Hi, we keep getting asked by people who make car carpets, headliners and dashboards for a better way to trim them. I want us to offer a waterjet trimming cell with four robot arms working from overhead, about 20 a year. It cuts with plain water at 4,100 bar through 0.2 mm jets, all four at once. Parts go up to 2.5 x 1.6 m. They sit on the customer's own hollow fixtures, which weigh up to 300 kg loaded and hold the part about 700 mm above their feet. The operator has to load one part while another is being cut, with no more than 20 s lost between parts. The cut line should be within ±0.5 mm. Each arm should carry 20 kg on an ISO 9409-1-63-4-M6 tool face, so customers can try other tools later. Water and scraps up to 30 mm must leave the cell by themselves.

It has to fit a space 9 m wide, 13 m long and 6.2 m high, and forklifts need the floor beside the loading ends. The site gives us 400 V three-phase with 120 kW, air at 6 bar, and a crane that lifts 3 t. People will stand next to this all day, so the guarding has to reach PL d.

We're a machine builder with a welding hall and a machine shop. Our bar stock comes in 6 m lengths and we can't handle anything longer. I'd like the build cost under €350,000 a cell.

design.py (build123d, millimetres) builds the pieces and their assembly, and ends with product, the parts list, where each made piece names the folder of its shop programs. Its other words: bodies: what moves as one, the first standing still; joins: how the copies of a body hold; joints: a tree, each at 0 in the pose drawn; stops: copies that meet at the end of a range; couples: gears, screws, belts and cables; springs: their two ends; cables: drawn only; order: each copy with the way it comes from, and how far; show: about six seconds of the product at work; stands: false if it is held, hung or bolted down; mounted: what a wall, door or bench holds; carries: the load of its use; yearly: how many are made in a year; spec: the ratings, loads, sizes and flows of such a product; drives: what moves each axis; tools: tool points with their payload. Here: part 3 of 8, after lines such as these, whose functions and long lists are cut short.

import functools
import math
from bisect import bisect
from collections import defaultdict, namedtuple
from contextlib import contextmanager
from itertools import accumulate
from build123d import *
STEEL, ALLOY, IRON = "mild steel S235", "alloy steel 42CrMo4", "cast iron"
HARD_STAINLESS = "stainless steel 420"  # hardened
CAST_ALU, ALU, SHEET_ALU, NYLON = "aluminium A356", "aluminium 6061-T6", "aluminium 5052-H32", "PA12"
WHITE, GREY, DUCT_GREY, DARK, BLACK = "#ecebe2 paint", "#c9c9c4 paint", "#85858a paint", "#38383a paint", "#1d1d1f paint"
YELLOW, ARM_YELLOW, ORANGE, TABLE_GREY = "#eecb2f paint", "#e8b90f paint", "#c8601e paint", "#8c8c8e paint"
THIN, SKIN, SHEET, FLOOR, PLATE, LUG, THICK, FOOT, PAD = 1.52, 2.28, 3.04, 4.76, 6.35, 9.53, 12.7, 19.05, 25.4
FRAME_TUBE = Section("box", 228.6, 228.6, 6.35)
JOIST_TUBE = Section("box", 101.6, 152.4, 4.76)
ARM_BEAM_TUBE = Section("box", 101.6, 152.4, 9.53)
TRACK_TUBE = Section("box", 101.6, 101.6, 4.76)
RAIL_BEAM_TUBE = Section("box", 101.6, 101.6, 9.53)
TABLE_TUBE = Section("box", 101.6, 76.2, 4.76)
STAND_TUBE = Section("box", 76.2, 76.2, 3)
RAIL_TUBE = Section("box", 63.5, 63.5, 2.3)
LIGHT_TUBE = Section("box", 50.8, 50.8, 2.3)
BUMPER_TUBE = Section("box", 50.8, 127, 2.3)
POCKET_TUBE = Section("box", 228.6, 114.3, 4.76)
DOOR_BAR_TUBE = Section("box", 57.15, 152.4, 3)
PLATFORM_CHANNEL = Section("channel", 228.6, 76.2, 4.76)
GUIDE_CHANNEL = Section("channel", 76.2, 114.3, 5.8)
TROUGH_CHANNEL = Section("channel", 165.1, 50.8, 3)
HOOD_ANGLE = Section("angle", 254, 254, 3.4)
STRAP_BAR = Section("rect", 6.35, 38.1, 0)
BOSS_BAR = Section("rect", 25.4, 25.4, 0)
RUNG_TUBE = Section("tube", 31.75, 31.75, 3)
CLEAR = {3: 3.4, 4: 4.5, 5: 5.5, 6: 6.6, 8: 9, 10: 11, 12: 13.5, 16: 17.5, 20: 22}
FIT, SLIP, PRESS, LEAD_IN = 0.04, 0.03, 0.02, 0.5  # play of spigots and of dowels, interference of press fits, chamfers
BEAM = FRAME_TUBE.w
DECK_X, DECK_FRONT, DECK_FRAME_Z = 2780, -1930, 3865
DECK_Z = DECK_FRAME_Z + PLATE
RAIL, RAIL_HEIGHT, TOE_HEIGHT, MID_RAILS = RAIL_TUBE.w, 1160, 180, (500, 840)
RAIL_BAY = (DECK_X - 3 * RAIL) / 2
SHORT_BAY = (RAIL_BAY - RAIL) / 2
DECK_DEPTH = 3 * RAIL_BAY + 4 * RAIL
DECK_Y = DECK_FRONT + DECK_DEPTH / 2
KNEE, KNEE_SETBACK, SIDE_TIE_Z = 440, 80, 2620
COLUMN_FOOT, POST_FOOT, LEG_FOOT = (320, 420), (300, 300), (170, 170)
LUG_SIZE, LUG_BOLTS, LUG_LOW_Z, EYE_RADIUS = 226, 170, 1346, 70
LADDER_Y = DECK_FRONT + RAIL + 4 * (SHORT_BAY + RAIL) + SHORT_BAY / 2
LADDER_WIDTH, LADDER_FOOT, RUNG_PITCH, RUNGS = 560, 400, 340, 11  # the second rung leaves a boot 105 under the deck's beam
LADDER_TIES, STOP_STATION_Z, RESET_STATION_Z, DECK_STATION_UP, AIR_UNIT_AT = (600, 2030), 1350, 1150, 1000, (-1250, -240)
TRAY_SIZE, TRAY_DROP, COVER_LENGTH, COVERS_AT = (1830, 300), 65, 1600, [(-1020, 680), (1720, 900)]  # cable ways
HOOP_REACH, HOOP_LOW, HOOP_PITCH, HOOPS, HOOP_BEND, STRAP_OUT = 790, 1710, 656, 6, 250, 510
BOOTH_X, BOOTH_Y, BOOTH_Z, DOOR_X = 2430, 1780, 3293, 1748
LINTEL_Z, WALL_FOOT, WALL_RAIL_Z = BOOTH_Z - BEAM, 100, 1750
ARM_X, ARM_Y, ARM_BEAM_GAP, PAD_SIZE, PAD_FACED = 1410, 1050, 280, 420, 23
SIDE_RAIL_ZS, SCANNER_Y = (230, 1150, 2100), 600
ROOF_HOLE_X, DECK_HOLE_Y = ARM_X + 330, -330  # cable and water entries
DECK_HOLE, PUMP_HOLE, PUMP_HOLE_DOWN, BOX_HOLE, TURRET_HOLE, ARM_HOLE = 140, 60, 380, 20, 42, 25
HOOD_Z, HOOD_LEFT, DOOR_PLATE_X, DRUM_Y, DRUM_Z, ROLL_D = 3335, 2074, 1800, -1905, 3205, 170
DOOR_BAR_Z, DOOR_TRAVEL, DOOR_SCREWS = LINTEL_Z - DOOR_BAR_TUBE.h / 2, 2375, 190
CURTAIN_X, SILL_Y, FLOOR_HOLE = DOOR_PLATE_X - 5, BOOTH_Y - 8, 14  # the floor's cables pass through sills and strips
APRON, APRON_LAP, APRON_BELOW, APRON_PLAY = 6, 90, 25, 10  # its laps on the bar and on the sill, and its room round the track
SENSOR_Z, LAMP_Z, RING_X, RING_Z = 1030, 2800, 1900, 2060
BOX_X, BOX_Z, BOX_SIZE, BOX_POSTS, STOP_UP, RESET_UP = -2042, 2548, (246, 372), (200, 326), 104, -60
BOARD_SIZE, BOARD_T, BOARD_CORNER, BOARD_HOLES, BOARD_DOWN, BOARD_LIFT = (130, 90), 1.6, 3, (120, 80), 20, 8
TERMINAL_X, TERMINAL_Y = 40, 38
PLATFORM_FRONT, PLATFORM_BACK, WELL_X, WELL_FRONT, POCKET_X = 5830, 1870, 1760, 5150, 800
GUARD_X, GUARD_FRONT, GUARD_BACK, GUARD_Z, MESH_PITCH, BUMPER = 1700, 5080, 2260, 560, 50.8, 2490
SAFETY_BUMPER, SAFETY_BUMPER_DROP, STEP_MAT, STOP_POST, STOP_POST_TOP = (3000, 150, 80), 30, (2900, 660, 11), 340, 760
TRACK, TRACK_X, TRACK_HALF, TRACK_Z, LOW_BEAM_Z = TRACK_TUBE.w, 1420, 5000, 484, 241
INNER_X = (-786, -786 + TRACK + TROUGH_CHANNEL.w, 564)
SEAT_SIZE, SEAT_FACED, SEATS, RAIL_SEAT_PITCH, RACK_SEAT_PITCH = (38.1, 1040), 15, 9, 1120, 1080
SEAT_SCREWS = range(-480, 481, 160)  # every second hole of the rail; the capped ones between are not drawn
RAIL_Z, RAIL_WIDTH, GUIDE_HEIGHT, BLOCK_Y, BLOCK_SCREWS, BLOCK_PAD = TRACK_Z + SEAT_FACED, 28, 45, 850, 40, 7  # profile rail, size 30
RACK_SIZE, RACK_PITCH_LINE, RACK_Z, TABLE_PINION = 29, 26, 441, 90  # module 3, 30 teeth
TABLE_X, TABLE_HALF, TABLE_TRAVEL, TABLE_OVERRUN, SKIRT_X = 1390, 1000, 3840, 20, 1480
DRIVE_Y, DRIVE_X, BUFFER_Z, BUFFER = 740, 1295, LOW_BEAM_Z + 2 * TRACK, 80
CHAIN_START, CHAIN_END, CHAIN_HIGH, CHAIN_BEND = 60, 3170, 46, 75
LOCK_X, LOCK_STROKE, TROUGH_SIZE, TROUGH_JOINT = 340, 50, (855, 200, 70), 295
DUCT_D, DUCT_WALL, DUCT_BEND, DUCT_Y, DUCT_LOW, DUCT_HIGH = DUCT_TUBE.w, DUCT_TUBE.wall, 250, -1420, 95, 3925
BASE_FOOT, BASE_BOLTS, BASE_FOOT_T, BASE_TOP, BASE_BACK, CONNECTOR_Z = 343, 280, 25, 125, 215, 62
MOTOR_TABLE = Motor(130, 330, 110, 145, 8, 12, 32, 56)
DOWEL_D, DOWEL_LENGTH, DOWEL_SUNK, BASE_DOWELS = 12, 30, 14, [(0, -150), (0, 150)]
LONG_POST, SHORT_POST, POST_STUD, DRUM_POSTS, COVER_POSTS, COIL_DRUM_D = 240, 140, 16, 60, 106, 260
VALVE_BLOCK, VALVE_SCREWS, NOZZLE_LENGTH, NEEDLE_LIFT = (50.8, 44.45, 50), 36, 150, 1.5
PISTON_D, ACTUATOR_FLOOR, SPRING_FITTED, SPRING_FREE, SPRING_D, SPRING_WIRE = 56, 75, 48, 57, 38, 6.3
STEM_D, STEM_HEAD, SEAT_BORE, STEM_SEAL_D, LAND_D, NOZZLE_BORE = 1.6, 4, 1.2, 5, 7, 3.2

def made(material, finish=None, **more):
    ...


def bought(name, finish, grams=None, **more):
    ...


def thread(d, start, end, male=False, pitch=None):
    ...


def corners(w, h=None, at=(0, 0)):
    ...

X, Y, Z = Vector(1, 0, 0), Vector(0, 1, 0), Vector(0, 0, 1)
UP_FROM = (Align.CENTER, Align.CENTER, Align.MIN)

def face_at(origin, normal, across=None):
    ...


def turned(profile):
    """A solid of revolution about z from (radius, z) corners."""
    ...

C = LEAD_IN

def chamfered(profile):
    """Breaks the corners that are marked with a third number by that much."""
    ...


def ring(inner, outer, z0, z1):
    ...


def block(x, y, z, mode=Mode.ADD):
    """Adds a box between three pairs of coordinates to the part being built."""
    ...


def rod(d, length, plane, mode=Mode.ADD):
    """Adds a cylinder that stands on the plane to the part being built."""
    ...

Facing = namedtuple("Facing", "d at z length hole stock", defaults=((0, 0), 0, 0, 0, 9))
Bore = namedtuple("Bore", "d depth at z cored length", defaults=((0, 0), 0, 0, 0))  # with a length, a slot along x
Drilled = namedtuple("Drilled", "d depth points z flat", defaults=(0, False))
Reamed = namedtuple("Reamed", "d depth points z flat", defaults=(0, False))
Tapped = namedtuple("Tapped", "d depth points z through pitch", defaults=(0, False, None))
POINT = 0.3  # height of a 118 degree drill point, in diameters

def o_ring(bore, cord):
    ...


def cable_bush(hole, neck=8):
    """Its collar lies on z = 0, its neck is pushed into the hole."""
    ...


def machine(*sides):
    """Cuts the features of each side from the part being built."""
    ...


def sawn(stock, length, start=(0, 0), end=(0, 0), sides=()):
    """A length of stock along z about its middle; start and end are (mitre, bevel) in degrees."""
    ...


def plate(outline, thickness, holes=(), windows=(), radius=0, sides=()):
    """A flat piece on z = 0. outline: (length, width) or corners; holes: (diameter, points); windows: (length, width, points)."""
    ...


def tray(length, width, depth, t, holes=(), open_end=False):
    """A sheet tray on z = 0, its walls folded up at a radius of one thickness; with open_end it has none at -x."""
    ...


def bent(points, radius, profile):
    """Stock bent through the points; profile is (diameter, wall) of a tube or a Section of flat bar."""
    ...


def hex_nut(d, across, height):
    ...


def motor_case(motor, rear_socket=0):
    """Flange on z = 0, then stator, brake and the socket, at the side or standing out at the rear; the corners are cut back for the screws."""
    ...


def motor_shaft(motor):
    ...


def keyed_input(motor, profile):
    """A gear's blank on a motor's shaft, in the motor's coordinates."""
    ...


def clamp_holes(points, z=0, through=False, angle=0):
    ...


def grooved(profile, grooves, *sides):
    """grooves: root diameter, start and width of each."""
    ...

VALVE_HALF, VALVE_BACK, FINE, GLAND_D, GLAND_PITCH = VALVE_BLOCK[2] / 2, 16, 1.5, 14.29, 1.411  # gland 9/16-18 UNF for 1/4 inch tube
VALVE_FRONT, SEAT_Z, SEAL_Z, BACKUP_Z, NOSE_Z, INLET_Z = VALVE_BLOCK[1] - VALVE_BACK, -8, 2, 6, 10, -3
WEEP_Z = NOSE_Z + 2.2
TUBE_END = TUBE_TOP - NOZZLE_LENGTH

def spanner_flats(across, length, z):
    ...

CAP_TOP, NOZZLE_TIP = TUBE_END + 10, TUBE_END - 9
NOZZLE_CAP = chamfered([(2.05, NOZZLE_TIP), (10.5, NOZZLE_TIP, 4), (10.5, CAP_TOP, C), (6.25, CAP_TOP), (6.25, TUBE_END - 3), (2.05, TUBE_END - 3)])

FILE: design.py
NOZZLE_CAP_THREAD, CAP_FLATS = thread(14, (0, 0, CAP_TOP), (0, 0, CAP_TOP - 10), pitch=FINE), spanner_flats(19, 26, TUBE_END)


def threaded(profile, *threads):
    """A turned piece whose inside threads are drawn at their major diameter."""
    with BuildPart() as part:
        add(turned(profile))
        add([ring(0, t["d"], t["from"][2], t["to"][2]) for t in threads], mode=Mode.SUBTRACT)
    return part.part


@made(HARD_STAINLESS, threads=[NOZZLE_CAP_THREAD])
def make_nozzle_cap():
    with BuildPart() as part:
        add(threaded(NOZZLE_CAP, NOZZLE_CAP_THREAD))
        machine(*CAP_FLATS)
    return part.part


@bought("high-pressure stem seal 1.6x5x4, UHMW-PE with O-ring", "yellow plastic", material="HDPE")
def make_stem_seal():
    return ring(STEM_D + FIT, STEM_SEAL_D, SEAL_Z, BACKUP_Z)  # the water presses its lips on


BACKUP_RING = chamfered([(STEM_D / 2 + 0.05, BACKUP_Z), (5.9, BACKUP_Z, 0.3), (5.9, NOSE_Z, 0.3), (STEM_D / 2 + 0.05, NOSE_Z)])


@made("phosphor bronze")
def make_backup_ring():
    return turned(BACKUP_RING)


ROD_END, PISTON_Z = 24, ACTUATOR_FLOOR + 7
SPRING_Z = PISTON_Z + 12
LID_Z = SPRING_Z + SPRING_FITTED
ACTUATOR_TOP = LID_Z + 10


@bought("valve stem 1.6 mm with a 4 mm head, hardened and lapped stainless steel", "stainless steel", 1)
def make_valve_stem():
    r, head, tip = STEM_D / 2, STEM_HEAD / 2 + 0.6 * PRESS, SEAT_Z - SEAT_BORE / 2 * math.sqrt(3)
    return turned([(0, tip), (r, tip + r * math.sqrt(3)), (r, ROD_END), (head, ROD_END), (head, ROD_END + 8), (0, ROD_END + 8 + STEM_HEAD * POINT)])


ACTUATOR = chamfered([(4, NOSE_Z), (8.5, NOSE_Z, C), (8.5, NOSE_Z + 4), (10, NOSE_Z + 5.5), (10, VALVE_HALF + 4), (14, VALVE_HALF + 4, C), (14, ACTUATOR_FLOOR - 12), (35, ACTUATOR_FLOOR - 8, 2),
                      (35, ACTUATOR_TOP, C), (29.25, ACTUATOR_TOP), (29.25, LID_Z - 6), (PISTON_D / 2, LID_Z - 9), (PISTON_D / 2, ACTUATOR_FLOOR), (4, ACTUATOR_FLOOR)])
ACTUATOR_THREADS = [thread(20, (0, 0, NOSE_Z + 4), (0, 0, VALVE_HALF + 1), True, FINE), thread(60, (0, 0, ACTUATOR_TOP), (0, 0, LID_Z - 2), pitch=FINE)]
AIR_PORT = face_at((0, 35, ACTUATOR_FLOOR + 3.5), Y)
ACTUATOR_SIDES = [(AIR_PORT, [Tapped(5, 8, [(0, 0)], through=True)]), (face_at((8.5, 0, WEEP_Z), X), [Drilled(2, 5, [(0, 0)])]),
                  (Plane.XY.offset(ACTUATOR_FLOOR), [Drilled(11, 0.3, [(0, 0)])])]  # air port, weep hole, and the lead-in for the rod's O-ring


@made(ALU, "black anodised aluminium", threads=ACTUATOR_THREADS)
def make_actuator_housing():
    with BuildPart() as part:
        add(threaded(ACTUATOR, ACTUATOR_THREADS[1]))
        machine(*ACTUATOR_SIDES)
    return part.part


PISTON_GROOVES = [(51, PISTON_Z + 4, 4.15), (5.5, ACTUATOR_FLOOR - 12, 2.15)]
PISTON = chamfered([(0, ROD_END), (3.97, ROD_END, C), (3.97, PISTON_Z), (PISTON_D / 2 - 0.04, PISTON_Z, C), (PISTON_D / 2 - 0.04, SPRING_Z, C), (11, SPRING_Z), (11, LID_Z - NEEDLE_LIFT, C), (0, LID_Z - NEEDLE_LIFT)])
PISTON_SIDES = [(face_at((0, 0, ROD_END), -Z), [Reamed(STEM_HEAD, 8, [(0, 0)])])]


@made("stainless steel 303")
def make_actuator_piston():
    return grooved(PISTON, PISTON_GROOVES, *PISTON_SIDES)


@bought("ORING 51x3", "black rubber")
def make_piston_ring():
    return o_ring(51, 3)


@bought("ORING 5.5x1.5", "black rubber")
def make_rod_ring():
    return o_ring(5.5, 1.5)


@made("spring steel", "green paint")
def make_actuator_spring():
    return ring(SPRING_D - 2 * SPRING_WIRE, SPRING_D, 0, SPRING_FITTED)


LID_TOP, LID_RELIEF = ACTUATOR_TOP + 6, (57.6, ACTUATOR_TOP - 3.15, 3.15)
LID = chamfered([(0, LID_Z), (30, LID_Z, 1), (30, ACTUATOR_TOP), (35, ACTUATOR_TOP, C), (35, LID_TOP, C), (0, LID_TOP)])
LID_THREAD = thread(60, (0, 0, LID_Z), (0, 0, ACTUATOR_TOP - 1.6 * FINE), True, FINE)
LID_SIDES = [(Plane.XY.offset(LID_TOP), [Drilled(5, 6, [(-24, 0), (24, 0)]), Drilled(2, LID_TOP - LID_Z, [(0, 12)])])]  # for a pin spanner, and the vent


@made(ALU, "black anodised aluminium", threads=[LID_THREAD])
def make_actuator_lid():
    """Its flange is drawn down on the housing's rim with 40 N m and thread lock, about 3 kN; that sets the stem's lift and the spring's length."""
    return grooved(LID, [LID_RELIEF], *LID_SIDES)


@bought("push-in air fitting M5 for 4 mm tube", "brass", 5, threads=[thread(5, (0, 0, 0), (0, 0, -5), True)])
def make_air_fitting():
    return turned([(1.2, -5), (2.5, -5), (2.5, 0), (4.5, 0), (4.5, 16), (2, 16), (2, 4), (1.2, 4)])


# ================================================================ deck
COLUMN_X, COLUMN_Y, DECK_SHEET = DECK_X - BEAM / 2, (DECK_DEPTH - BEAM) / 2, (DECK_X / 2, DECK_DEPTH / 2)
COLUMN_LENGTH, RAIL_POST = DECK_FRAME_Z - FOOT, RAIL_HEIGHT - RAIL


def foot_plate(size, thickness, anchor):
    return plate(size, thickness, [(anchor, corners(size[0] - 2.6 * anchor, size[1] - 2.6 * anchor)), (2 * thickness, [(0, 0)])], radius=6)


STATION_SIZE, STATION_FLANGE, STATION_SCREWS = (80, 130), 6, [(0, -55), (0, 55)]
COLUMN_SIDES = [(face_at((0, BEAM / 2, z - FOOT - COLUMN_LENGTH / 2), Y), [Tapped(5, FRAME_TUBE.wall, STATION_SCREWS, through=True)]) for z in (STOP_STATION_Z, RESET_STATION_Z)]


@made(STEEL, WHITE)
def make_column_foot():
    return foot_plate(COLUMN_FOOT, FOOT, 22)


@made(STEEL, WHITE)
def make_deck_column():
    return sawn(FRAME_TUBE, COLUMN_LENGTH, sides=COLUMN_SIDES)


@made(STEEL, WHITE)
def make_deck_front_beam():
    return sawn(FRAME_TUBE, 2 * (DECK_X - BEAM))


@made(STEEL, WHITE)
def make_deck_side_beam():
    return sawn(FRAME_TUBE, DECK_DEPTH - 2 * BEAM)


@made(STEEL, WHITE)
def make_deck_joist():
    """Two more tie the columns at the sides."""
    return sawn(JOIST_TUBE, DECK_DEPTH - 2 * BEAM)


@made(STEEL, WHITE)
def make_knee_bar():
    return sawn(LIGHT_TUBE, KNEE)


@made(STEEL, WHITE)
def make_knee_plate():
    return plate([(0, 0), (KNEE, 0), (KNEE, -12), (12, -KNEE), (0, -KNEE)], PLATE)


@made(STEEL, GREY)
def make_deck_plate():  # the tread pattern of the stock is left off
    return plate(DECK_SHEET, PLATE)


@made(STEEL, GREY)
def make_entry_deck_plate():
    return plate(DECK_SHEET, PLATE, [(DECK_HOLE, [(ROOF_HOLE_X - 1.5 * DECK_SHEET[0], DECK_Y - DECK_SHEET[1] / 2 - DECK_HOLE_Y)])])


@bought("cable grommet 140, EPDM", "black rubber", 30, material="rubber EPDM")
def make_deck_grommet():
    return cable_bush(DECK_HOLE)


@bought("cable grommet 60, EPDM", "black rubber", 10, material="rubber EPDM")
def make_pump_grommet():
    return cable_bush(PUMP_HOLE)


@bought("cable grommet 20, EPDM", "black rubber", 3, material="rubber EPDM")
def make_box_grommet():
    return cable_bush(BOX_HOLE)


@made(STEEL, WHITE)
def make_cable_tray():  # the cables are tied to its slots
    return plate(TRAY_SIZE, SHEET, windows=[(40, 8, [(x, y) for x in range(-750, 751, 300) for y in (-80, 0, 80)])])


@made(STEEL, WHITE)
def make_tray_hanger():
    return sawn(BOSS_BAR, TRAY_DROP)


@made(STEEL, YELLOW)
def make_cable_cover():  # over the cables and hoses that cross the deck
    return sawn(PLATFORM_CHANNEL, COVER_LENGTH)


EARTH_BOSS = 20
EARTH_SIDES = [(Plane.XY.offset(EARTH_BOSS / 2), [Tapped(8, EARTH_BOSS, [(0, 0)], through=True)])]


@made(STEEL, WHITE)
def make_earth_boss():  # its face is left bare for the earth wire's lug
    return sawn(BOSS_BAR, EARTH_BOSS, sides=EARTH_SIDES)


STOP_STATION = "emergency stop station, two NC contacts 24 V 3 A, IP65"


def station_case():
    width, length = STATION_SIZE
    with BuildPart() as part:
        for along, height in ((length, STATION_FLANGE), (width, 60)):
            with BuildSketch():
                RectangleRounded(width, along, 8)
            extrude(amount=height)
        machine((Plane.XY.offset(STATION_FLANGE), [Drilled(CLEAR[5], STATION_FLANGE, STATION_SCREWS)]))
    return part.part


@bought(STOP_STATION, "#eecb2f plastic", 200)
def make_stop_station():
    return station_case()


@bought(STOP_STATION, "#d4231c plastic", 40)
def make_stop_station_button():
    return turned([(0, 60), (15, 60), (15, 68), (9, 68), (9, 78), (20, 78), (20, 86), (12, 92), (0, 93)])


RESET_STATION = "reset station, lit push button with one NO contact 24 V 3 A, IP65"


@bought(RESET_STATION, "#cfd0d2 plastic", 200)
def make_reset_station():  # on the columns at both sides of each loading bay, outside its scanners' field
    return station_case()


@bought(RESET_STATION, "#2a62b8 plastic", 30)
def make_reset_station_button():
    return turned([(0, 60), (15, 60), (15, 70), (12, 70), (12, 73), (0, 74)])


STATION_PAD_SIDES = [(Plane.XY.offset(PLATE), [Tapped(5, PLATE, STATION_SCREWS, through=True)])]


@made(STEEL, YELLOW)
def make_station_pad():  # the guards' tubes are too thin to tap
    return plate(STATION_SIZE, PLATE, radius=8, sides=STATION_PAD_SIDES)


LUG_PAD_SIDES = [(Plane.XY.offset(FOOT), [Tapped(16, FOOT, corners(LUG_BOLTS), through=True)])]


@made(STEEL, WHITE)
def make_lug_pad():  # gives the lug's bolts their full thread
    return plate((LUG_SIZE, LUG_SIZE), FOOT, radius=8, sides=LUG_PAD_SIDES)


@made(STEEL, WHITE)
def make_lug_plate():
    return plate((LUG_SIZE, LUG_SIZE), THICK, [(CLEAR[16], corners(LUG_BOLTS))], radius=8)


@made(STEEL, WHITE)
def make_lug_eye():
    with BuildPart() as part:
        with BuildSketch():
            Rectangle(2 * EYE_RADIUS, 45, align=(Align.CENTER, Align.MIN))
            with Locations((0, 45)):
                Circle(EYE_RADIUS)
                Circle(25, mode=Mode.SUBTRACT)
            Rectangle(4 * EYE_RADIUS, EYE_RADIUS, align=(Align.CENTER, Align.MAX), mode=Mode.SUBTRACT)
        extrude(amount=FOOT)
    return part.part


@made(STEEL, WHITE)
def make_lug_rib():
    return plate([(0, 0), (80, 0), (80, 4), (0, 18)], LUG)


# ================================================================ guardrail and ladder
@made(STEEL, YELLOW)
def make_rail_post():
    return sawn(RAIL_TUBE, RAIL_POST)


@made(STEEL, YELLOW)
def make_front_handrail():
    return sawn(RAIL_TUBE, DECK_X)


@made(STEEL, YELLOW)
def make_left_handrail():
    return sawn(RAIL_TUBE, DECK_DEPTH - 2 * RAIL)


@made(STEEL, YELLOW)
def make_right_handrail():
    return sawn(RAIL_TUBE, 4 * (SHORT_BAY + RAIL))


@made(STEEL, YELLOW)
def make_corner_handrail():
    return sawn(RAIL_TUBE, SHORT_BAY + RAIL)


@made(STEEL, YELLOW)
def make_mid_rail():
    return sawn(RAIL_TUBE, RAIL_BAY)


@made(STEEL, YELLOW)
def make_short_rail():
    return sawn(RAIL_TUBE, SHORT_BAY)


@made(STEEL, YELLOW)
def make_front_toe_board():
    return plate((DECK_X, TOE_HEIGHT), SKIN)


@made(STEEL, YELLOW)
def make_side_toe_board():
    return plate((DECK_DEPTH / 2, TOE_HEIGHT), SKIN)


@made(STEEL, YELLOW)
def make_short_toe_board():
    return plate((SHORT_BAY + RAIL - 2, TOE_HEIGHT), SKIN)


@made(STEEL, YELLOW)
def make_right_toe_board():
    return plate((4 * (SHORT_BAY + RAIL) - 2, TOE_HEIGHT), SKIN)


STILE_LENGTH, STILE = DECK_Z + RAIL_HEIGHT - LADDER_FOOT, LIGHT_TUBE.w
HOOP_RADIUS = LADDER_WIDTH / 2 + STILE + STRAP_BAR.w / 2
HOOP_PATH = [(0, -HOOP_RADIUS, 0), (HOOP_REACH - STRAP_BAR.w / 2, -HOOP_RADIUS, 0), (HOOP_REACH - STRAP_BAR.w / 2, HOOP_RADIUS, 0), (0, HOOP_RADIUS, 0)]


@made(STEEL, YELLOW)
def make_ladder_stile():
    return sawn(LIGHT_TUBE, STILE_LENGTH)


LADDER_TIE = DECK_Y + COLUMN_Y - LADDER_Y - LADDER_WIDTH / 2 - STILE


@made(STEEL, YELLOW)
def make_ladder_tie():  # from the rear stile to the column
    return sawn(LIGHT_TUBE, LADDER_TIE)


@made(STEEL, YELLOW)
def make_ladder_rung():
    return sawn(RUNG_TUBE, LADDER_WIDTH)


@bought("self-closing safety gate with weld-on spring hinges, opening toward the deck", YELLOW, 7000, material=STEEL)
def make_ladder_gate():  # drawn shut, as one piece
    low, high = MID_RAILS[0] - 20, RAIL_HEIGHT - RAIL - 10
    with BuildPart() as part:
        with BuildSketch(Plane.YZ):
            with Locations((0, (low + high) / 2)):
                RectangleRounded(SHORT_BAY - 40, high - low, 60)
                RectangleRounded(SHORT_BAY - 104, high - low - 64, 28, mode=Mode.SUBTRACT)
        extrude(amount=16, both=True)
        for z in (low + 110, high - 110):
            block((-16, 16), (-SHORT_BAY / 2, 30 - SHORT_BAY / 2), (z - 40, z + 40))
    return part.part


@made(STEEL, YELLOW)
def make_cage_hoop():
    return bent(HOOP_PATH, HOOP_BEND, STRAP_BAR)


@made(STEEL, YELLOW)
def make_cage_strap():
    return sawn(STRAP_BAR, (HOOPS - 1) * HOOP_PITCH + STRAP_BAR.h)


# ================================================================ booth
POST_X, POST_Y, POST_LENGTH = BOOTH_X - BEAM / 2, BOOTH_Y - BEAM / 2, BOOTH_Z - FOOT
SIDE_SPAN, WALL_HEIGHT, END_WALL = 2 * (BOOTH_Y - BEAM), LINTEL_Z - WALL_FOOT, BOOTH_X - DOOR_X
SIDE_WALL, SIDE_WALL_Z = (2 * BOOTH_Y / 3, 2990), LINTEL_Z + 40 - 2990 / 2
WALL_Z, WALL_X, STUD = WALL_FOOT + WALL_HEIGHT / 2, DOOR_X + END_WALL / 2, LIGHT_TUBE.w
PAD_CLAMP, PAD_CLAMP_ANGLE, MASTER_X, PAD_HOLDS = (-190, 130), 55, 190, corners(300, PAD_SIZE + 40)  # the margins hold it for facing

PAD_SIDES = [(Plane.XY.offset(PAD_FACED), [Facing(400, length=PAD_SIZE, stock=PAD - PAD_FACED + 0.1), Tapped(16, PAD_FACED, corners(BASE_BOLTS), through=True), clamp_holes([PAD_CLAMP], angle=PAD_CLAMP_ANGLE),
                                           Reamed(DOWEL_D, DOWEL_SUNK, [*BASE_DOWELS, (MASTER_X, -150), (MASTER_X, 150)], flat=True), Tapped(12, PAD_FACED, [(MASTER_X, -100), (MASTER_X, 100)], through=True)])]


@made(STEEL, WHITE)
def make_post_foot():
    return foot_plate(POST_FOOT, FOOT, 14)


POST_SIDES = [(face_at((0, BEAM / 2, STOP_STATION_Z - FOOT - POST_LENGTH / 2), Y), [Tapped(5, FRAME_TUBE.wall, STATION_SCREWS, through=True)])]


@made(STEEL, GREY)
def make_booth_post():
    return sawn(FRAME_TUBE, POST_LENGTH, sides=POST_SIDES)


@made(STEEL, GREY)
def make_lintel():
    return sawn(FRAME_TUBE, 2 * (BOOTH_X - BEAM))


@made(STEEL, GREY)
def make_eaves_beam():
    return sawn(FRAME_TUBE, SIDE_SPAN)


@made(STEEL, GREY)
def make_arm_beam():
    return sawn(ARM_BEAM_TUBE, SIDE_SPAN)


@made(STEEL, GREY)
def make_arm_pad():
    """Faced after welding, with two dowels for the base. Its front edge seats the mastering gauge, which takes the tool flange by pilot and dowel and so zeroes all six axes."""
    return plate((PAD_SIZE, PAD_SIZE + 70), PAD, [(CLEAR[6], PAD_HOLDS)], radius=20, sides=PAD_SIDES)


@made(STEEL, GREY)
def make_wall_stud():
    return sawn(LIGHT_TUBE, LINTEL_Z)


@made(STEEL, GREY)
def make_wall_rail():
    return sawn(LIGHT_TUBE, END_WALL - BEAM - STUD)


@made(STEEL, GREY)
def make_side_rail():  # carries the side wall's three sheets
    return sawn(STAND_TUBE, SIDE_SPAN)


# Strips shut the walls down to the floor; they are stepped over the posts' feet. The sealant under strips and sills is not drawn.
STRIP_STEP, STRIP_HIGH, STRIP_X = FOOT + 1, SIDE_RAIL_ZS[0] - STAND_TUBE.h / 2, BOOTH_X - STAND_TUBE.w / 2
CORNER_HOLE = (DOOR_X + GUIDE_CHANNEL.h + 30, 30)  # for the cable to a bay scanner
WALL_LEADS, WALL_LEADS_X = [(d, [(200 + 22 * k - POST_Y, 12)]) for k, d in enumerate((14, 14, 10, 8, 6, 6))], 255 - POST_Y  # cables and air tubes that come down the left wall


@made(STEEL, WHITE)
def make_end_strip():  # under the end wall's lower rail, from stud to post
    foot, end = POST_X - POST_FOOT[0] / 2 - 1, BOOTH_X - BEAM
    return plate([(DOOR_X + STUD, 0), (foot, 0), (foot, STRIP_STEP), (end, STRIP_STEP), (end, WALL_FOOT), (DOOR_X + STUD, WALL_FOOT)], SHEET, [(FLOOR_HOLE, [CORNER_HOLE])])


def side_strip(holes=(), notch=()):
    """Under the side wall's lowest rail, from post to post."""
    foot, end = POST_Y - POST_FOOT[1] / 2 - 1, SIDE_SPAN / 2
    return plate([(-foot, 0), *notch, (foot, 0), (foot, STRIP_STEP), (end, STRIP_STEP), (end, STRIP_HIGH), (-end, STRIP_HIGH), (-end, STRIP_STEP), (-foot, STRIP_STEP)], SHEET, holes)


@made(STEEL, WHITE)
def make_cable_strip():
    low, high = WALL_LEADS_X - 65, WALL_LEADS_X + 65
    return side_strip(notch=[(low, 0), (low, 26), (high, 26), (high, 0)])


@made(STEEL, WHITE)
def make_duct_strip():  # slides on over the duct's open end
    return side_strip([(DUCT_D + 3, [(DUCT_Y, DUCT_LOW)])])


@made("rubber NBR", "black rubber")
def make_strip_seal():  # over the cable strip's notch; slit under each hole, to lay the cables in
    low, high = WALL_LEADS_X - 75, WALL_LEADS_X + 75
    return plate([(low, 0), (high, 0), (high, 40), (low, 40)], 10, WALL_LEADS)


def end_wall(*holes):
    """Drawn with its outer edge, which is notched for a lug's pad, toward +x; it is turned over for the other side."""
    x, y, notch = END_WALL / 2, WALL_HEIGHT / 2, END_WALL / 2 - BEAM - 1
    low, high = (LUG_LOW_Z - WALL_Z + side * (BEAM / 2 + 1) for side in (-1, 1))
    return plate([(-x, -y), (x, -y), (x, low), (notch, low), (notch, high), (x, high), (x, y), (-x, y)], SKIN, holes)


@made(STEEL, WHITE)
def make_end_wall():
    return end_wall()


BOX_GLANDS = [(-TERMINAL_X, -130), (TERMINAL_X, -130)]


@made(STEEL, WHITE)
def make_control_wall():
    middle = (-BOX_X - WALL_X, BOX_Z - WALL_Z)
    return end_wall((CLEAR[8], corners(*BOX_POSTS, at=middle)), (BOX_HOLE, [(middle[0] + x, middle[1] + y) for x, y in BOX_GLANDS]))


@made(STEEL, WHITE)
def make_side_wall():
    return plate(SIDE_WALL, SKIN)


@made(STEEL, WHITE)
def make_duct_wall():
    """Notched from below, so that it drops over the duct."""
    (w, h), middle, half = SIDE_WALL, DUCT_Y + SIDE_WALL[0], DUCT_D / 2 + 4
    top = DUCT_LOW + half - SIDE_WALL_Z
    return plate([(-w / 2, -h / 2), (middle - half, -h / 2), (middle - half, top), (middle + half, top), (middle + half, -h / 2), (w / 2, -h / 2), (w / 2, h / 2), (-w / 2, h / 2)], SKIN)


LINING, RING_SIZE = (END_WALL - BEAM - STUD - 10, 1250), (90, 290)
LINING_AT = (DOOR_X + STUD + 5 + LINING[0] / 2, LINTEL_Z - 5 - LINING[1] / 2)


@made("foam", "#2f3031 foam")
def make_acoustic_lining():
    return plate(LINING, 20, windows=[(RING_SIZE[0] + 6, RING_SIZE[1] + 6, [(RING_X - LINING_AT[0], RING_Z - LINING_AT[1])])])


@made("stainless steel 304")
def make_wall_ring():
    with BuildPart() as part:
        with BuildSketch():
            SlotOverall(*RING_SIZE[::-1], rotation=90)
            SlotOverall(190, 36, rotation=90, mode=Mode.SUBTRACT)
        extrude(amount=SHEET)
    return part.part


ROOF_SHEET = (BOOTH_X, 2 * BOOTH_Y / 3)


@made(STEEL, DARK)
def make_roof_sheet():
    return plate(ROOF_SHEET, SKIN)


@made(STEEL, DARK)
def make_entry_roof_sheet():
    return plate(ROOF_SHEET, SKIN, [(DECK_HOLE, [(ROOF_HOLE_X - BOOTH_X / 2, ARM_Y - ROOF_SHEET[1])])])


# ================================================================ roller doors and control box
WALL_FACE = -BOOTH_Y - SKIN
DOOR_Y = WALL_FACE - GUIDE_CHANNEL.w / 2
SENSOR_SCREWS, SENSOR_FLANGE = [(0, -58), (0, 58)], 7
GUIDE_SIDES = [(face_at((side * GUIDE_CHANNEL.w / 2, GUIDE_CHANNEL.h / 2, SENSOR_Z - LINTEL_Z / 2), X * side), [Tapped(5, GUIDE_CHANNEL.wall, SENSOR_SCREWS, through=True)]) for side in (-1, 1)]
DOOR_STOP_Z, SWITCH_LEAD_Z = LINTEL_Z - DOOR_BAR_TUBE.h - DOOR_TRAVEL, 400
GUIDE_SIDES += [(face_at((0, 0, SWITCH_LEAD_Z - LINTEL_Z / 2), -Y), [Drilled(BOX_HOLE, GUIDE_CHANNEL.wall, [(0, 0)])])]
DOOR_STOP_SIDES = [(Plane.XY.offset(THICK), [Tapped(18, THICK, [(0, 0)], through=True, pitch=1)])]


@made(STEEL, "#f4f4f2 paint")
def make_door_guide():
    return sawn(GUIDE_CHANNEL, LINTEL_Z, sides=GUIDE_SIDES)


@made(STEEL, "#f4f4f2 paint")
def make_door_stop():
    return plate((100, 60), THICK, sides=DOOR_STOP_SIDES)


SWITCH_THREAD = thread(18, (0, 0, 0), (0, 0, THICK - 1), True, 1)


def guard_switch():
    with BuildPart() as part:
        add(turned([(0, -70), (6, -70), (6, -55), (9, -55), (9, THICK - 1), (0, THICK - 1)]))
        add(Pos(0, 0, -4) * hex_nut(12, 24, 4))
    return part.part


@bought("fail-safe inductive switch M18x1, 24 V, two outputs, PL d, IP67", "nickel", 130, threads=[SWITCH_THREAD])
def make_door_switch():  # senses the bar on its stop
    return guard_switch()


@bought("safety laser scanner 24 V, 5.5 m field, PL d, IP67", "#eecb2f plastic", 1500)
def make_safety_scanner():  # sweeps the booth's floor at shin height
    with BuildPart() as part:
        block((-90, 90), (-45, 45), (0, PAD_FLANGE))
        block((-52, 52), (-50, 45), (0, 115))
        rod(95, 55, face_at((0, -50, 62), -Y))
        machine((Plane.XY.offset(PAD_FLANGE), [Drilled(CLEAR[8], PAD_FLANGE, PAD_SCREWS)]))
    return part.part


@bought("safety radar sensor 24 V, 9 m range, 100 x 70 degrees, restart prevention, PL d, IP67", "#38383a plastic", 800)
def make_safety_radar():  # senses a person's breathing anywhere in the booth, on the track and the table too
    with BuildPart() as part:
        block((-90, 90), (-45, 45), (0, PAD_FLANGE))
        with BuildSketch():
            RectangleRounded(112, 130, 14)
        extrude(amount=70)
        machine((Plane.XY.offset(PAD_FLANGE), [Drilled(CLEAR[8], PAD_FLANGE, PAD_SCREWS)]))
    return part.part


@bought("compact safety laser scanner 24 V, 5 m field over 270 degrees, switched fields, PL d, IP65", "#8f9092 plastic", 800)
def make_bay_scanner():
    """One on each door guide sweeps the doorway, the table's path and the walkways, above the table's frame."""
    with BuildPart() as part:
        with BuildSketch():
            RectangleRounded(80, 136, 6)
        extrude(amount=SENSOR_FLANGE)
        with BuildSketch(Plane((0, 20, 0))):
            RectangleRounded(80, 55, 6)
        extrude(amount=SENSOR_FLANGE + 80)
        rod(70, 48, face_at((0, 0, SENSOR_FLANGE + 42), -Y))
        machine((Plane.XY.offset(SENSOR_FLANGE), [Drilled(CLEAR[5], SENSOR_FLANGE, SENSOR_SCREWS)]))
    return part.part


DOOR_PLATE = (BOOTH_Y + DRUM_Y, HOOD_ANGLE.w - HOOD_ANGLE.wall + BOOTH_Y + DRUM_Y, LINTEL_Z - DRUM_Z, HOOD_Z - HOOD_ANGLE.wall - DRUM_Z)
DOOR_DRIVE = "roller door motor 0.75 kW 400 V, geared to 60 N m, with brake, absolute encoder, drum and stiffened PVC curtain"
DOOR_THREADS = [thread(10, (x, y, 0), (x, y, 22)) for x, y in corners(DOOR_SCREWS)]

HOOD_SCREWS, HOOD_MIDDLE = (-70, 70), (DOOR_PLATE_X + LUG - HOOD_LEFT) / 2
DOOR_PLATE_SIDES = [(face_at((0, DOOR_PLATE[3], LUG / 2), Y), [Tapped(5, 14, [(x, 0) for x in HOOD_SCREWS])])]
HOOD_HOLES = [(HOOD_ANGLE.w + BOOTH_Y + DRUM_Y - x, HOOD_MIDDLE + side * (DOOR_PLATE_X + LUG / 2)) for x in HOOD_SCREWS for side in (-1, 1)]
HOOD_SIDES = [(face_at((0, 0, 0), -Y), [Drilled(CLEAR[6], HOOD_ANGLE.wall, HOOD_HOLES)])]


@made(STEEL, "#f4f4f2 paint")
def make_door_plate():
    """About the drum's axis, x away from the wall; the drum's shaft comes in along the slot."""
    back, front, low, high = DOOR_PLATE
    return plate([(back, low), (front, low), (front, -18), (-18, -18), (-18, 18), (front, 18), (front, high), (back, high)], LUG, [(CLEAR[10], corners(DOOR_SCREWS))], sides=DOOR_PLATE_SIDES)


@made(STEEL, "#fbfbf8 paint")
def make_door_hood():
    return sawn(HOOD_ANGLE, HOOD_LEFT + DOOR_PLATE_X + LUG, sides=HOOD_SIDES)


@bought(DOOR_DRIVE, "#55565a plastic", 48000)
def make_door_drum():
    """The curtain's edges and its stiffeners, one every 400, run 47 deep in the guides. It is drawn wound up, and what is paid out as its edges and its middle."""
    return turned([(0, -DOOR_PLATE_X - 40), (15, -DOOR_PLATE_X - 40), (15, -CURTAIN_X), (ROLL_D / 2, -CURTAIN_X), (ROLL_D / 2, CURTAIN_X), (15, CURTAIN_X), (15, DOOR_PLATE_X + 90), (0, DOOR_PLATE_X + 90)])


def door_flange(depth):
    with BuildPart() as part:
        with BuildSketch():
            RectangleRounded(226, 226, 14)
        extrude(amount=depth)
    return part.part


@bought(DOOR_DRIVE, "#fbfbf8 paint", 19000, threads=DOOR_THREADS)
def make_door_motor():
    with BuildPart() as part:
        add(door_flange(HOOD_LEFT - DOOR_PLATE_X - LUG))
        with BuildSketch(Plane.XY.offset(66)):
            with Locations((4, -250)):
                RectangleRounded(218, 280, 14)
        extrude(amount=HOOD_LEFT - DOOR_PLATE_X - LUG - 66)
        machine((face_at((0, 0, 0), -Z), [Drilled(10, 22, corners(DOOR_SCREWS)), Bore(30.1, 90 - LUG + 0.1)]))
    return part.part


@bought(DOOR_DRIVE, "black plastic", 600)
def make_door_brake_release():
    with BuildPart() as part:
        block((113, 165), (-240, -140), (125, 225))
        rod(24, 35, Plane((140, -165, 225)))
    return part.part


@bought(DOOR_DRIVE, "#fbfbf8 paint", 3500, threads=[thread(10, (x, y, 0), (x, y, 22)) for x, y in corners(DOOR_SCREWS)])
def make_door_bearing():
    with BuildPart() as part:
        add(door_flange(28))
        rod(90, 40, Plane.XY)
        machine((face_at((0, 0, 0), -Z), [Drilled(10, 22, corners(DOOR_SCREWS)), Bore(30.1, 40 - LUG + 0.1)]))
    return part.part


APRON_SCREWS = [(side * (60 + 270 * k), (APRON_LAP - 20, 25)[k % 2]) for side in (-1, 1) for k in range(7)]  # along the bar, and above its underside
DOOR_BAR_SIDES = [(face_at((DOOR_BAR_TUBE.w / 2, -DOOR_BAR_TUBE.h / 2, 0), X, -Z), [Drilled(3.8, DOOR_BAR_TUBE.wall, APRON_SCREWS)])]


@made("aluminium 6063-T6", "#55565a paint")
def make_door_bar():
    return sawn(DOOR_BAR_TUBE, 2 * (DOOR_X + GUIDE_CHANNEL.h - GUIDE_CHANNEL.wall) - 10, sides=DOOR_BAR_SIDES)


@bought("TAPPING 4.8x16", "zinc steel")
def make_apron_screw():
    return turned([(0, -16), (0.5, -16), (2.4, -12.2), (2.4, 0), (4.55, 0), (4.55, 2.3), (3.05, 4), (0, 4)])


BOARD_POINTS = corners(*BOARD_HOLES, at=(0, -BOARD_DOWN))
BOX_HOLES = [(CLEAR[8], corners(*BOX_POSTS)), (4.2, BOARD_POINTS), (BOX_HOLE, BOX_GLANDS)]


@made("steel DC01", "#cfd0d2 paint")
def make_control_box():
    return tray(*BOX_SIZE, SHORT_POST + THIN, THIN, BOX_HOLES)


@made("steel DC01", "#cfd0d2 paint")
def make_control_lid():
    return plate(BOX_SIZE, THIN, [(CLEAR[8], corners(*BOX_POSTS)), (22.3, [(0, STOP_UP), (0, RESET_UP)])], radius=4)


@bought("STANDOFF M3x8", "zinc steel")
def make_standoff():
    return ring(3, 4.2, 0, BOARD_LIFT)


@made("FR4", "green")
def make_valve_board():  # drives the four jet solenoids, in the control box
    return plate(BOARD_SIZE, BOARD_T, [(3.2, corners(*BOARD_HOLES))], radius=BOARD_CORNER)


STOP_BUTTON = "emergency stop button 22 mm, two NC contacts 24 V 3 A"


@bought(STOP_BUTTON, "#d4231c plastic", 70, threads=[thread(22, (0, 0, 0), (0, 0, -16), True, 1.5)])
def make_stop_button():
    return turned([(0, -50), (10, -50), (10, -16), (11, -16), (11, 0), (15, 0), (15, 8), (9, 8), (9, 18), (20, 18), (20, 26), (12, 32), (0, 33)])


@bought("lit push button 22 mm, one NO contact 24 V 3 A", "white plastic", 50, threads=[thread(22, (0, 0, 0), (0, 0, -16), True, 1.5)])
def make_reset_button():
    return turned([(0, -50), (10, -50), (10, -16), (11, -16), (11, 0), (15, 0), (15, 10), (12, 10), (12, 13), (0, 14)])


@bought("lock nut M22x1.5", "black plastic", 4, threads=[thread(22, (0, 0, 0), (0, 0, 6), pitch=1.5)])
def make_button_nut():
    return hex_nut(22, 28, 6)


LAMP_SCREWS = [(-50, 0), (50, 0)]


@made(STEEL, WHITE)
def make_lamp_shelf():
    return plate((200, 150), PLATE, [(CLEAR[6], LAMP_SCREWS), (16, [(0, 0)])])


@bought("warning lamp 24 V 5 W, IP65", "#eef060 plastic", 600, threads=[thread(6, (x, y, 0), (x, y, 18)) for x, y in LAMP_SCREWS])
def make_warning_lamp():
    with BuildPart() as part:
        add(turned([(0, 0), (68, 0), (68, 40), (62, 85), (45, 100), (0, 104)]))
        machine((face_at((0, 0, 0), -Z), [Drilled(6, 18, LAMP_SCREWS)]))
    return part.part


# ================================================================ platforms and mesh guards, front and rear alike
PLATFORM_Z, PLATFORM_RUN = PLATFORM_CHANNEL.w, PLATFORM_FRONT - FLOOR - PLATFORM_BACK
STEP_DEPTH, SIDE_RUN = PLATFORM_FRONT - WELL_FRONT, (WELL_FRONT - PLATFORM_BACK) / 2


@made(STEEL, WHITE)
def make_platform_channel():
    return sawn(PLATFORM_CHANNEL, PLATFORM_RUN)


@made(STEEL, WHITE)
def make_well_channel():
    return sawn(PLATFORM_CHANNEL, 2 * WELL_X)


@made(STEEL, "#dfe2da paint")
def make_platform_skirt():
    return plate((BOOTH_X, PLATFORM_Z), FLOOR, windows=[(POCKET_TUBE.w - 2 * FLOOR, POCKET_TUBE.h - 2 * FLOOR, [(POCKET_X - BOOTH_X / 2, 0)])])


@made(STEEL, DARK)
def make_fork_pocket():
    return sawn(POCKET_TUBE, STEP_DEPTH - FLOOR - PLATFORM_CHANNEL.wall)


@made(STEEL, WHITE)
def make_step_plate():  # the tread pattern of the stock is left off
    return plate((BOOTH_X, STEP_DEPTH), FLOOR)


@made(STEEL, WHITE)
def make_walkway_plate():  # the tread pattern of the stock is left off
    return plate((BOOTH_X - WELL_X, SIDE_RUN), FLOOR)


GUARD = LIGHT_TUBE.w
GUARD_POST, GUARD_SIDE = GUARD_Z - GUARD - PLATE, GUARD_FRONT - GUARD - GUARD_BACK
FRONT_MESH, SIDE_MESH, MESH_WIRE = GUARD_X - 2 * GUARD, GUARD_SIDE / 2 - GUARD, 4


@made(STEEL, YELLOW)
def make_guard_post():
    return sawn(LIGHT_TUBE, GUARD_POST)


@made(STEEL, YELLOW)
def make_guard_front_rail():
    return sawn(LIGHT_TUBE, 2 * GUARD_X)


@made(STEEL, YELLOW)
def make_guard_side_rail():
    return sawn(LIGHT_TUBE, GUARD_SIDE)


@made(STEEL, YELLOW)
def make_guard_bumper():
    return sawn(BUMPER_TUBE, BUMPER)


@bought("pressure-sensitive safety bumper 80x150 on a self-adhesive carrier, 90 mm overtravel, two channels 24 V", "black rubber", 6000, material="foam")
def make_safety_bumper():
    """About the upper inner edge of the guard's rail, and wider than the table. The table stops 189 from the rail, and 124 from it with its buffer fully in."""
    length, depth, height = SAFETY_BUMPER
    with BuildPart() as part:
        block((-length / 2, length / 2), (0, depth), (-SAFETY_BUMPER_DROP, height - SAFETY_BUMPER_DROP))
        fillet(part.edges().filter_by(Axis.X).group_by(Axis.Y)[-1], 15)
        block((-length / 2, length / 2), (8 - GUARD, 0), (0, 4))
    return part.part


@bought("pressure-sensitive safety mat 2900x660 with ramped edges, two channels 24 V, PL d, IP65", "#ecebe2 plastic", 24000, material="TPU")
def make_step_mat():  # where a fixture on the table would shade the step from the bay's scanners
    with BuildPart() as part:
        Box(*STEP_MAT, align=UP_FROM)
        chamfer(part.edges().group_by(Axis.Z)[-1], STEP_MAT[2] - 2)
    return part.part


@made(STEEL, YELLOW)
def make_stop_post():  # brings the loading station's stop button 600 above the step
    return sawn(BOSS_BAR, STOP_POST)


def mesh(length):
    """Welded mesh, its top wire along y = 0."""
    columns, rows = round(length / MESH_PITCH), 9
    pitch = (length - MESH_WIRE) / columns
    with BuildPart() as part:
        openings = [Pos((i + 0.5) * pitch + (MESH_WIRE - length) / 2, -(j + 0.5) * MESH_PITCH - MESH_WIRE / 2) * Wire.make_rect(pitch - MESH_WIRE, MESH_PITCH - MESH_WIRE)
                    for i in range(columns) for j in range(rows)]
        height = rows * MESH_PITCH + MESH_WIRE
        extrude(Face(Pos(0, -height / 2) * Wire.make_rect(length, height), openings), MESH_WIRE, dir=Z, clean=False)
    return part.part


@bought("welded steel mesh 50x50x4, front panel", YELLOW, material=STEEL)
def make_front_mesh():
    return mesh(FRONT_MESH)


@bought("welded steel mesh 50x50x4, side panel", YELLOW, material=STEEL)
def make_side_mesh():
    return mesh(SIDE_MESH)


# ================================================================ track
LOW_BEAM_X, INNER_Z, LEG_LENGTH = TRACK_X - TRACK, LOW_BEAM_Z + TRACK, TRACK_Z - TRACK - THICK
RACK_FACE, RACK_HALF, RAIL_HIGH, PROP_LENGTH = TRACK_X - TRACK / 2 - SEAT_FACED, 4850, 26, INNER_Z - TRACK / 2 - THICK
END_BEAM_SIDES = [(face_at((TRACK / 2, 0, INNER_X[0]), X), [Tapped(12, RAIL_BEAM_TUBE.wall, [(0, 0)], through=True)])]
RAIL_SEATS, RACK_SEATS = ([(k - (SEATS - 1) / 2) * pitch for k in range(SEATS)] for pitch in (RAIL_SEAT_PITCH, RACK_SEAT_PITCH))
RAIL_POINTS, RACK_POINTS = ([(0, seat + y) for seat in seats for y in SEAT_SCREWS[::step]] for seats, step in ((RAIL_SEATS, 1), (RACK_SEATS, 2)))
SEAT_SIDES = [(face_at((0, 0, SEAT_FACED), Z, Y), [Facing(40, (0, 20 - RAIL_WIDTH / 2), length=SEAT_SIZE[1], stock=FOOT - SEAT_FACED + 0.1), Tapped(8, SEAT_FACED, [(y, 0) for y in SEAT_SCREWS], through=True)])]


@made(STEEL, "#9d9d9b paint")
def make_guide_seat():
    """Under rail and rack. Once the track is welded, the seats are milled in line, each with a shoulder, and tapped."""
    return plate(SEAT_SIZE, FOOT, sides=SEAT_SIDES)


@made(STEEL, WHITE)
def make_track_foot():
    return foot_plate(LEG_FOOT, THICK, 13)


@made(STEEL, WHITE)
def make_track_leg():
    return sawn(TRACK_TUBE, LEG_LENGTH)


@made(STEEL, "#9d9d9b paint")
def make_track_beam():
    return sawn(RAIL_BEAM_TUBE, TRACK_HALF)


@made(STEEL, WHITE)
def make_track_stringer():
    return sawn(TRACK_TUBE, TRACK_HALF)


def tube_cap(stock):
    """Shuts the end of a box section; the hole at its foot vents the weld and drains the tube."""
    return plate((stock.w, stock.h), SHEET, [(5, [(0, 13 - stock.h / 2)])], radius=2 * stock.wall)


@made(STEEL, WHITE)
def make_track_cap():
    return tube_cap(TRACK_TUBE)


@made(STEEL, WHITE)
def make_track_tie():
    return sawn(TRACK_TUBE, 2 * LOW_BEAM_X - TRACK)


@made(STEEL, WHITE)
def make_track_end_beam():
    return sawn(RAIL_BEAM_TUBE, 2 * TRACK_X - TRACK, sides=END_BEAM_SIDES)


@made(STEEL, WHITE)
def make_short_tie():
    return sawn(TRACK_TUBE, INNER_X[2] - INNER_X[1] - TRACK)


@made(STEEL, WHITE)
def make_track_prop():
    return sawn(TRACK_TUBE, PROP_LENGTH)


@made(STEEL, WHITE)
def make_switch_riser():  # brings the outer switches up to the lock bush, which they sense
    return sawn(TRACK_TUBE, TRACK)


# A sill shuts each doorway up to the stringers' level, under all that a table carries; two aprons on the door's bar shut the rest.
SILL_TOP, SILL_X = LOW_BEAM_Z + TRACK / 2, LOW_BEAM_X - TRACK / 2
SWITCH_HOLE, BAY_HOLE = (LOCK_X + 110, 20), (TRACK_X + 140, 12)  # for the cables of the position switches, and of a loading bay


@made(STEEL, "#9d9d9b paint")
def make_door_sill():
    return plate([(-SILL_X, 0), (SILL_X, 0), (SILL_X, SILL_TOP), (-SILL_X, SILL_TOP)], FLOOR, [(FLOOR_HOLE, [SWITCH_HOLE])])


def side_sill(*holes):
    """Under the low stringer and the beam, to the wall's stud."""
    step, top = SILL_X + TRACK, TRACK_Z - TRACK
    return plate([(SILL_X, 0), (DOOR_X, 0), (DOOR_X, top), (step, top), (step, SILL_TOP - TRACK), (SILL_X, SILL_TOP - TRACK)], FLOOR, holes)


@made(STEEL, "#9d9d9b paint")
def make_side_sill():
    return side_sill()


@made(STEEL, "#9d9d9b paint")
def make_cable_sill():  # a side sill that lets a loading bay's cable through
    return side_sill((FLOOR_HOLE, [BAY_HOLE]))


@bought("membrane cable grommet 14, EPDM", "black rubber", 2, material="rubber EPDM")
def make_floor_grommet():  # the membrane that closes round the cable is not drawn
    return cable_bush(FLOOR_HOLE)


def door_apron(side):
    """Drawn as it hangs with the door shut, y being the height above the floor. It is notched for each member of the track; slots let it grow with the heat."""
    members = [(side * x0, side * x1, top) for x0, x1, top in ((SILL_X, SILL_X + TRACK, SILL_TOP), (RACK_FACE - RACK_SIZE, TRACK_X + TRACK / 2, TRACK_Z),
                                                              (TRACK_X - SEAT_SIZE[0] / 2, TRACK_X + SEAT_SIZE[0] / 2, RAIL_Z + RAIL_HIGH))]
    members += [(x - TRACK / 2, x + TRACK / 2, SILL_TOP + TRACK) for x in INNER_X] + [(*INNER_X[:2], SILL_TOP + TROUGH_CHANNEL.h)]
    low, high, edge = SILL_TOP - APRON_BELOW, DOOR_STOP_Z + APRON_LAP, side * (DOOR_X - APRON_PLAY)
    with BuildPart() as part:
        with BuildSketch() as flat:
            with Locations(((side + edge) / 2, (low + high) / 2)):
                Rectangle(abs(edge - side), high - low)
            for x0, x1, top in members:
                with Locations(((x0 + x1) / 2, 0)):
                    Rectangle(abs(x1 - x0) + 2 * APRON_PLAY, 2 * (top + APRON_PLAY), mode=Mode.SUBTRACT)
            fillet(flat.vertices(), APRON)
            with Locations(*((x, DOOR_STOP_Z + up) for x, up in APRON_SCREWS if side * x > 0)):
                SlotOverall(9, 6, mode=Mode.SUBTRACT)
        extrude(amount=APRON)
    return part.part


@made("PET", "clear")
def make_left_door_apron():
    return door_apron(-1)


@made("PET", "clear")
def make_right_door_apron():
    return door_apron(1)


CHAIN_LENGTH, CHAIN_SCREWS, TOW_Y = CHAIN_END - CHAIN_START, [(-35, 0), (35, 0)], TABLE_HALF - TABLE_TUBE.w / 2
TROUGH_SIDES = [(face_at((0, TROUGH_CHANNEL.wall, TRACK_HALF / 2 - CHAIN_START - 40), Y), [Drilled(CLEAR[8], TROUGH_CHANNEL.wall, CHAIN_SCREWS)])]


@made(STEEL, GREY)
def make_chain_trough():
    return sawn(TROUGH_CHANNEL, TRACK_HALF, sides=TROUGH_SIDES)


@bought("energy chain 125x40, pitch 125, bend radius 75, with its fixed end bracket", "black plastic", 6000, material="PA6")
def make_energy_chain():
    """One for each table, fixed near the middle. It lies as with its table out; only the cable is drawn of its bend and upper run."""
    with BuildPart() as part:
        with BuildSketch(Plane((0, -CHAIN_LENGTH / 2, 0))):
            Rectangle(140, CHAIN_LENGTH)
        extrude(amount=4)
        for x in (-63, 63):
            block((x - 7, x + 7), (-CHAIN_LENGTH, 0), (0, CHAIN_HIGH))
        with BuildSketch(Plane((0, -CHAIN_LENGTH / 2 - 40, CHAIN_HIGH - 5))):
            with GridLocations(0, 125, 1, 24):
                Rectangle(140, 70)
        extrude(amount=5)
        machine((Plane((0, -40, 4)), [Drilled(CLEAR[8], 4, CHAIN_SCREWS)]))
    return part.part


@bought("moving end bracket of the energy chain 125x40, with strain relief", "black plastic", 300, material="PA6")
def make_chain_end():
    with BuildPart() as part:
        block((-70, 70), (-45, 45), (0, CHAIN_HIGH))
        block((-56, 56), (-45, 45), (8, CHAIN_HIGH), Mode.SUBTRACT)
        machine((Plane.XY.offset(8), [Drilled(CLEAR[8], 8, CHAIN_SCREWS)]))
    return part.part


PROFILE_RAIL, RACK_SET = "profile rail guide size 30 with carriages", "rack and pinion set module 3, 30 teeth"  # butted lengths, drawn as one


def rail_section(gap=0):
    return [(x + math.copysign(gap, x), z + gap * (z > 20)) for x, z in ((-14, 0), (14, 0), (14, 8), (10, 13), (14, 19), (14, RAIL_HIGH), (-14, RAIL_HIGH), (-14, 19), (-10, 13), (-14, 8))]


@bought(PROFILE_RAIL, "steel", 44000)
def make_profile_rail():
    with BuildPart() as part:
        with BuildSketch(Plane.XZ):
            Polygon(*rail_section(), align=None)
        extrude(amount=TRACK_HALF, both=True)
        machine((Plane.XY.offset(RAIL_HIGH), [Drilled(CLEAR[8], RAIL_HIGH, RAIL_POINTS), *(Bore(14, 8.5, at) for at in RAIL_POINTS)]))
    return part.part


@bought(PROFILE_RAIL, "steel", 900, threads=[thread(8, (x, y, GUIDE_HEIGHT), (x, y, GUIDE_HEIGHT - 14)) for x, y in corners(BLOCK_SCREWS)])
def make_rail_carriage():
    with BuildPart() as part:
        block((-30, 30), (-49, 49), (6, GUIDE_HEIGHT))
        with BuildSketch(Plane.XZ):
            Polygon(*rail_section(0.03), align=None)
        extrude(amount=50, both=True, mode=Mode.SUBTRACT)
        machine((Plane.XY.offset(GUIDE_HEIGHT), [Drilled(8, 14, corners(BLOCK_SCREWS))]))
    return part.part


@bought(RACK_SET, "steel", 58000)
def make_rack():
    """On its side at z = 0, its back against the seat's shoulder; it is drawn to the pitch line of its teeth, which face down in the cell."""
    with BuildPart() as part:
        block((RAIL_WIDTH / 2 - RACK_PITCH_LINE, RAIL_WIDTH / 2), (-RACK_HALF, RACK_HALF), (0, RACK_SIZE))
        machine((Plane.XY.offset(RACK_SIZE), [Drilled(CLEAR[8], RACK_SIZE, RACK_POINTS)]))
    return part.part


@bought(RACK_SET, "steel", 1300)
def make_table_pinion():  # drawn as its pitch circle
    return keyed_input(MOTOR_TABLE, [(0, -20), (25, -20), (25, -31), (TABLE_PINION / 2, -31), (TABLE_PINION / 2, -58), (0, -58)])


SERVO_TABLE = "AC servo gearmotor 2 kW, planetary 15:1, 86 N m, 24 V brake, absolute encoder"


@bought(SERVO_TABLE, BLACK, 17000)
def make_table_motor():
    return motor_case(MOTOR_TABLE)


@bought(SERVO_TABLE, "steel", 4000)
def make_table_motor_shaft():
    return motor_shaft(MOTOR_TABLE)


BUFFER_UP = BUFFER_Z - INNER_Z - TRACK / 2
BUFFER_SIDES = [(Plane.XY.offset(PAD), [Tapped(12, PAD, [(0, 0)], through=True)])]


@made(STEEL, WHITE)
def make_buffer_block():
    return plate([(-41, -BUFFER_UP), (41, -BUFFER_UP), (41, 42), (-41, 42)], PAD, sides=BUFFER_SIDES)


@bought("cellular polyurethane buffer 80x80, M12, 700 J", "black rubber", 330, threads=[thread(12, (0, 0, 0), (0, 0, -20), True)])
def make_buffer():  # a loaded table at full speed brings 300 J: about 12 kN over 45 mm
    return turned([(0, -20), (6, -20), (6, 0), (BUFFER / 2, 0), (BUFFER / 2, BUFFER - 8), (BUFFER / 2 - 8, BUFFER), (0, BUFFER)])


LOCK = "guided locking cylinder 63x50, 6 bar, spring return, taper pin, end switches"
PAD_SCREWS, PAD_FLANGE = [(-70, 0), (70, 0)], 13


@bought(LOCK, WHITE, 4200)
def make_lock_cylinder():
    with BuildPart() as part:
        block((-90, 90), (-45, 45), (0, PAD_FLANGE))
        block((-50, 50), (-45, 45), (0, 130))
        rod(63, 70, Plane.XY.offset(15), Mode.SUBTRACT)
        rod(30.06, 120, Plane.XY.offset(15), Mode.SUBTRACT)
        machine((Plane.XY.offset(PAD_FLANGE), [Drilled(CLEAR[8], PAD_FLANGE, PAD_SCREWS)]))
    return part.part


@bought(LOCK, "steel", 900)
def make_lock_pin():
    """Relieved behind a short land, so that a bush which the welding has tilted does not bind."""
    return turned([(0, 15), (31.47, 15), (31.47, 85 - LOCK_STROKE), (15, 85 - LOCK_STROKE), (15, 110), (14, 112), (14, 132), (15, 134), (15, 140), (10, 160), (0, 160)])


MOUNTING_PAD_SIDES = [(Plane.XY.offset(THICK), [Tapped(8, THICK, PAD_SCREWS, through=True)])]


@made(STEEL, WHITE)
def make_mounting_pad():
    return plate((190, 100), THICK, sides=MOUNTING_PAD_SIDES)


@made(STEEL, WHITE)
def make_deck_foot():  # under the pump and the rack, which are screwed to pads on the deck
    return plate((190, 100), THICK, [(CLEAR[8], PAD_SCREWS)], radius=8)


@bought("inductive position switch 24 V in a guard, IP67", WHITE, 900)
def make_position_switch():
    with BuildPart() as part:
        block((-90, 90), (-45, 45), (0, PAD_FLANGE))
        block((-55, 55), (-45, 45), (0, 58))
        machine((Plane.XY.offset(PAD_FLANGE), [Drilled(CLEAR[8], PAD_FLANGE, PAD_SCREWS)]))
    return part.part
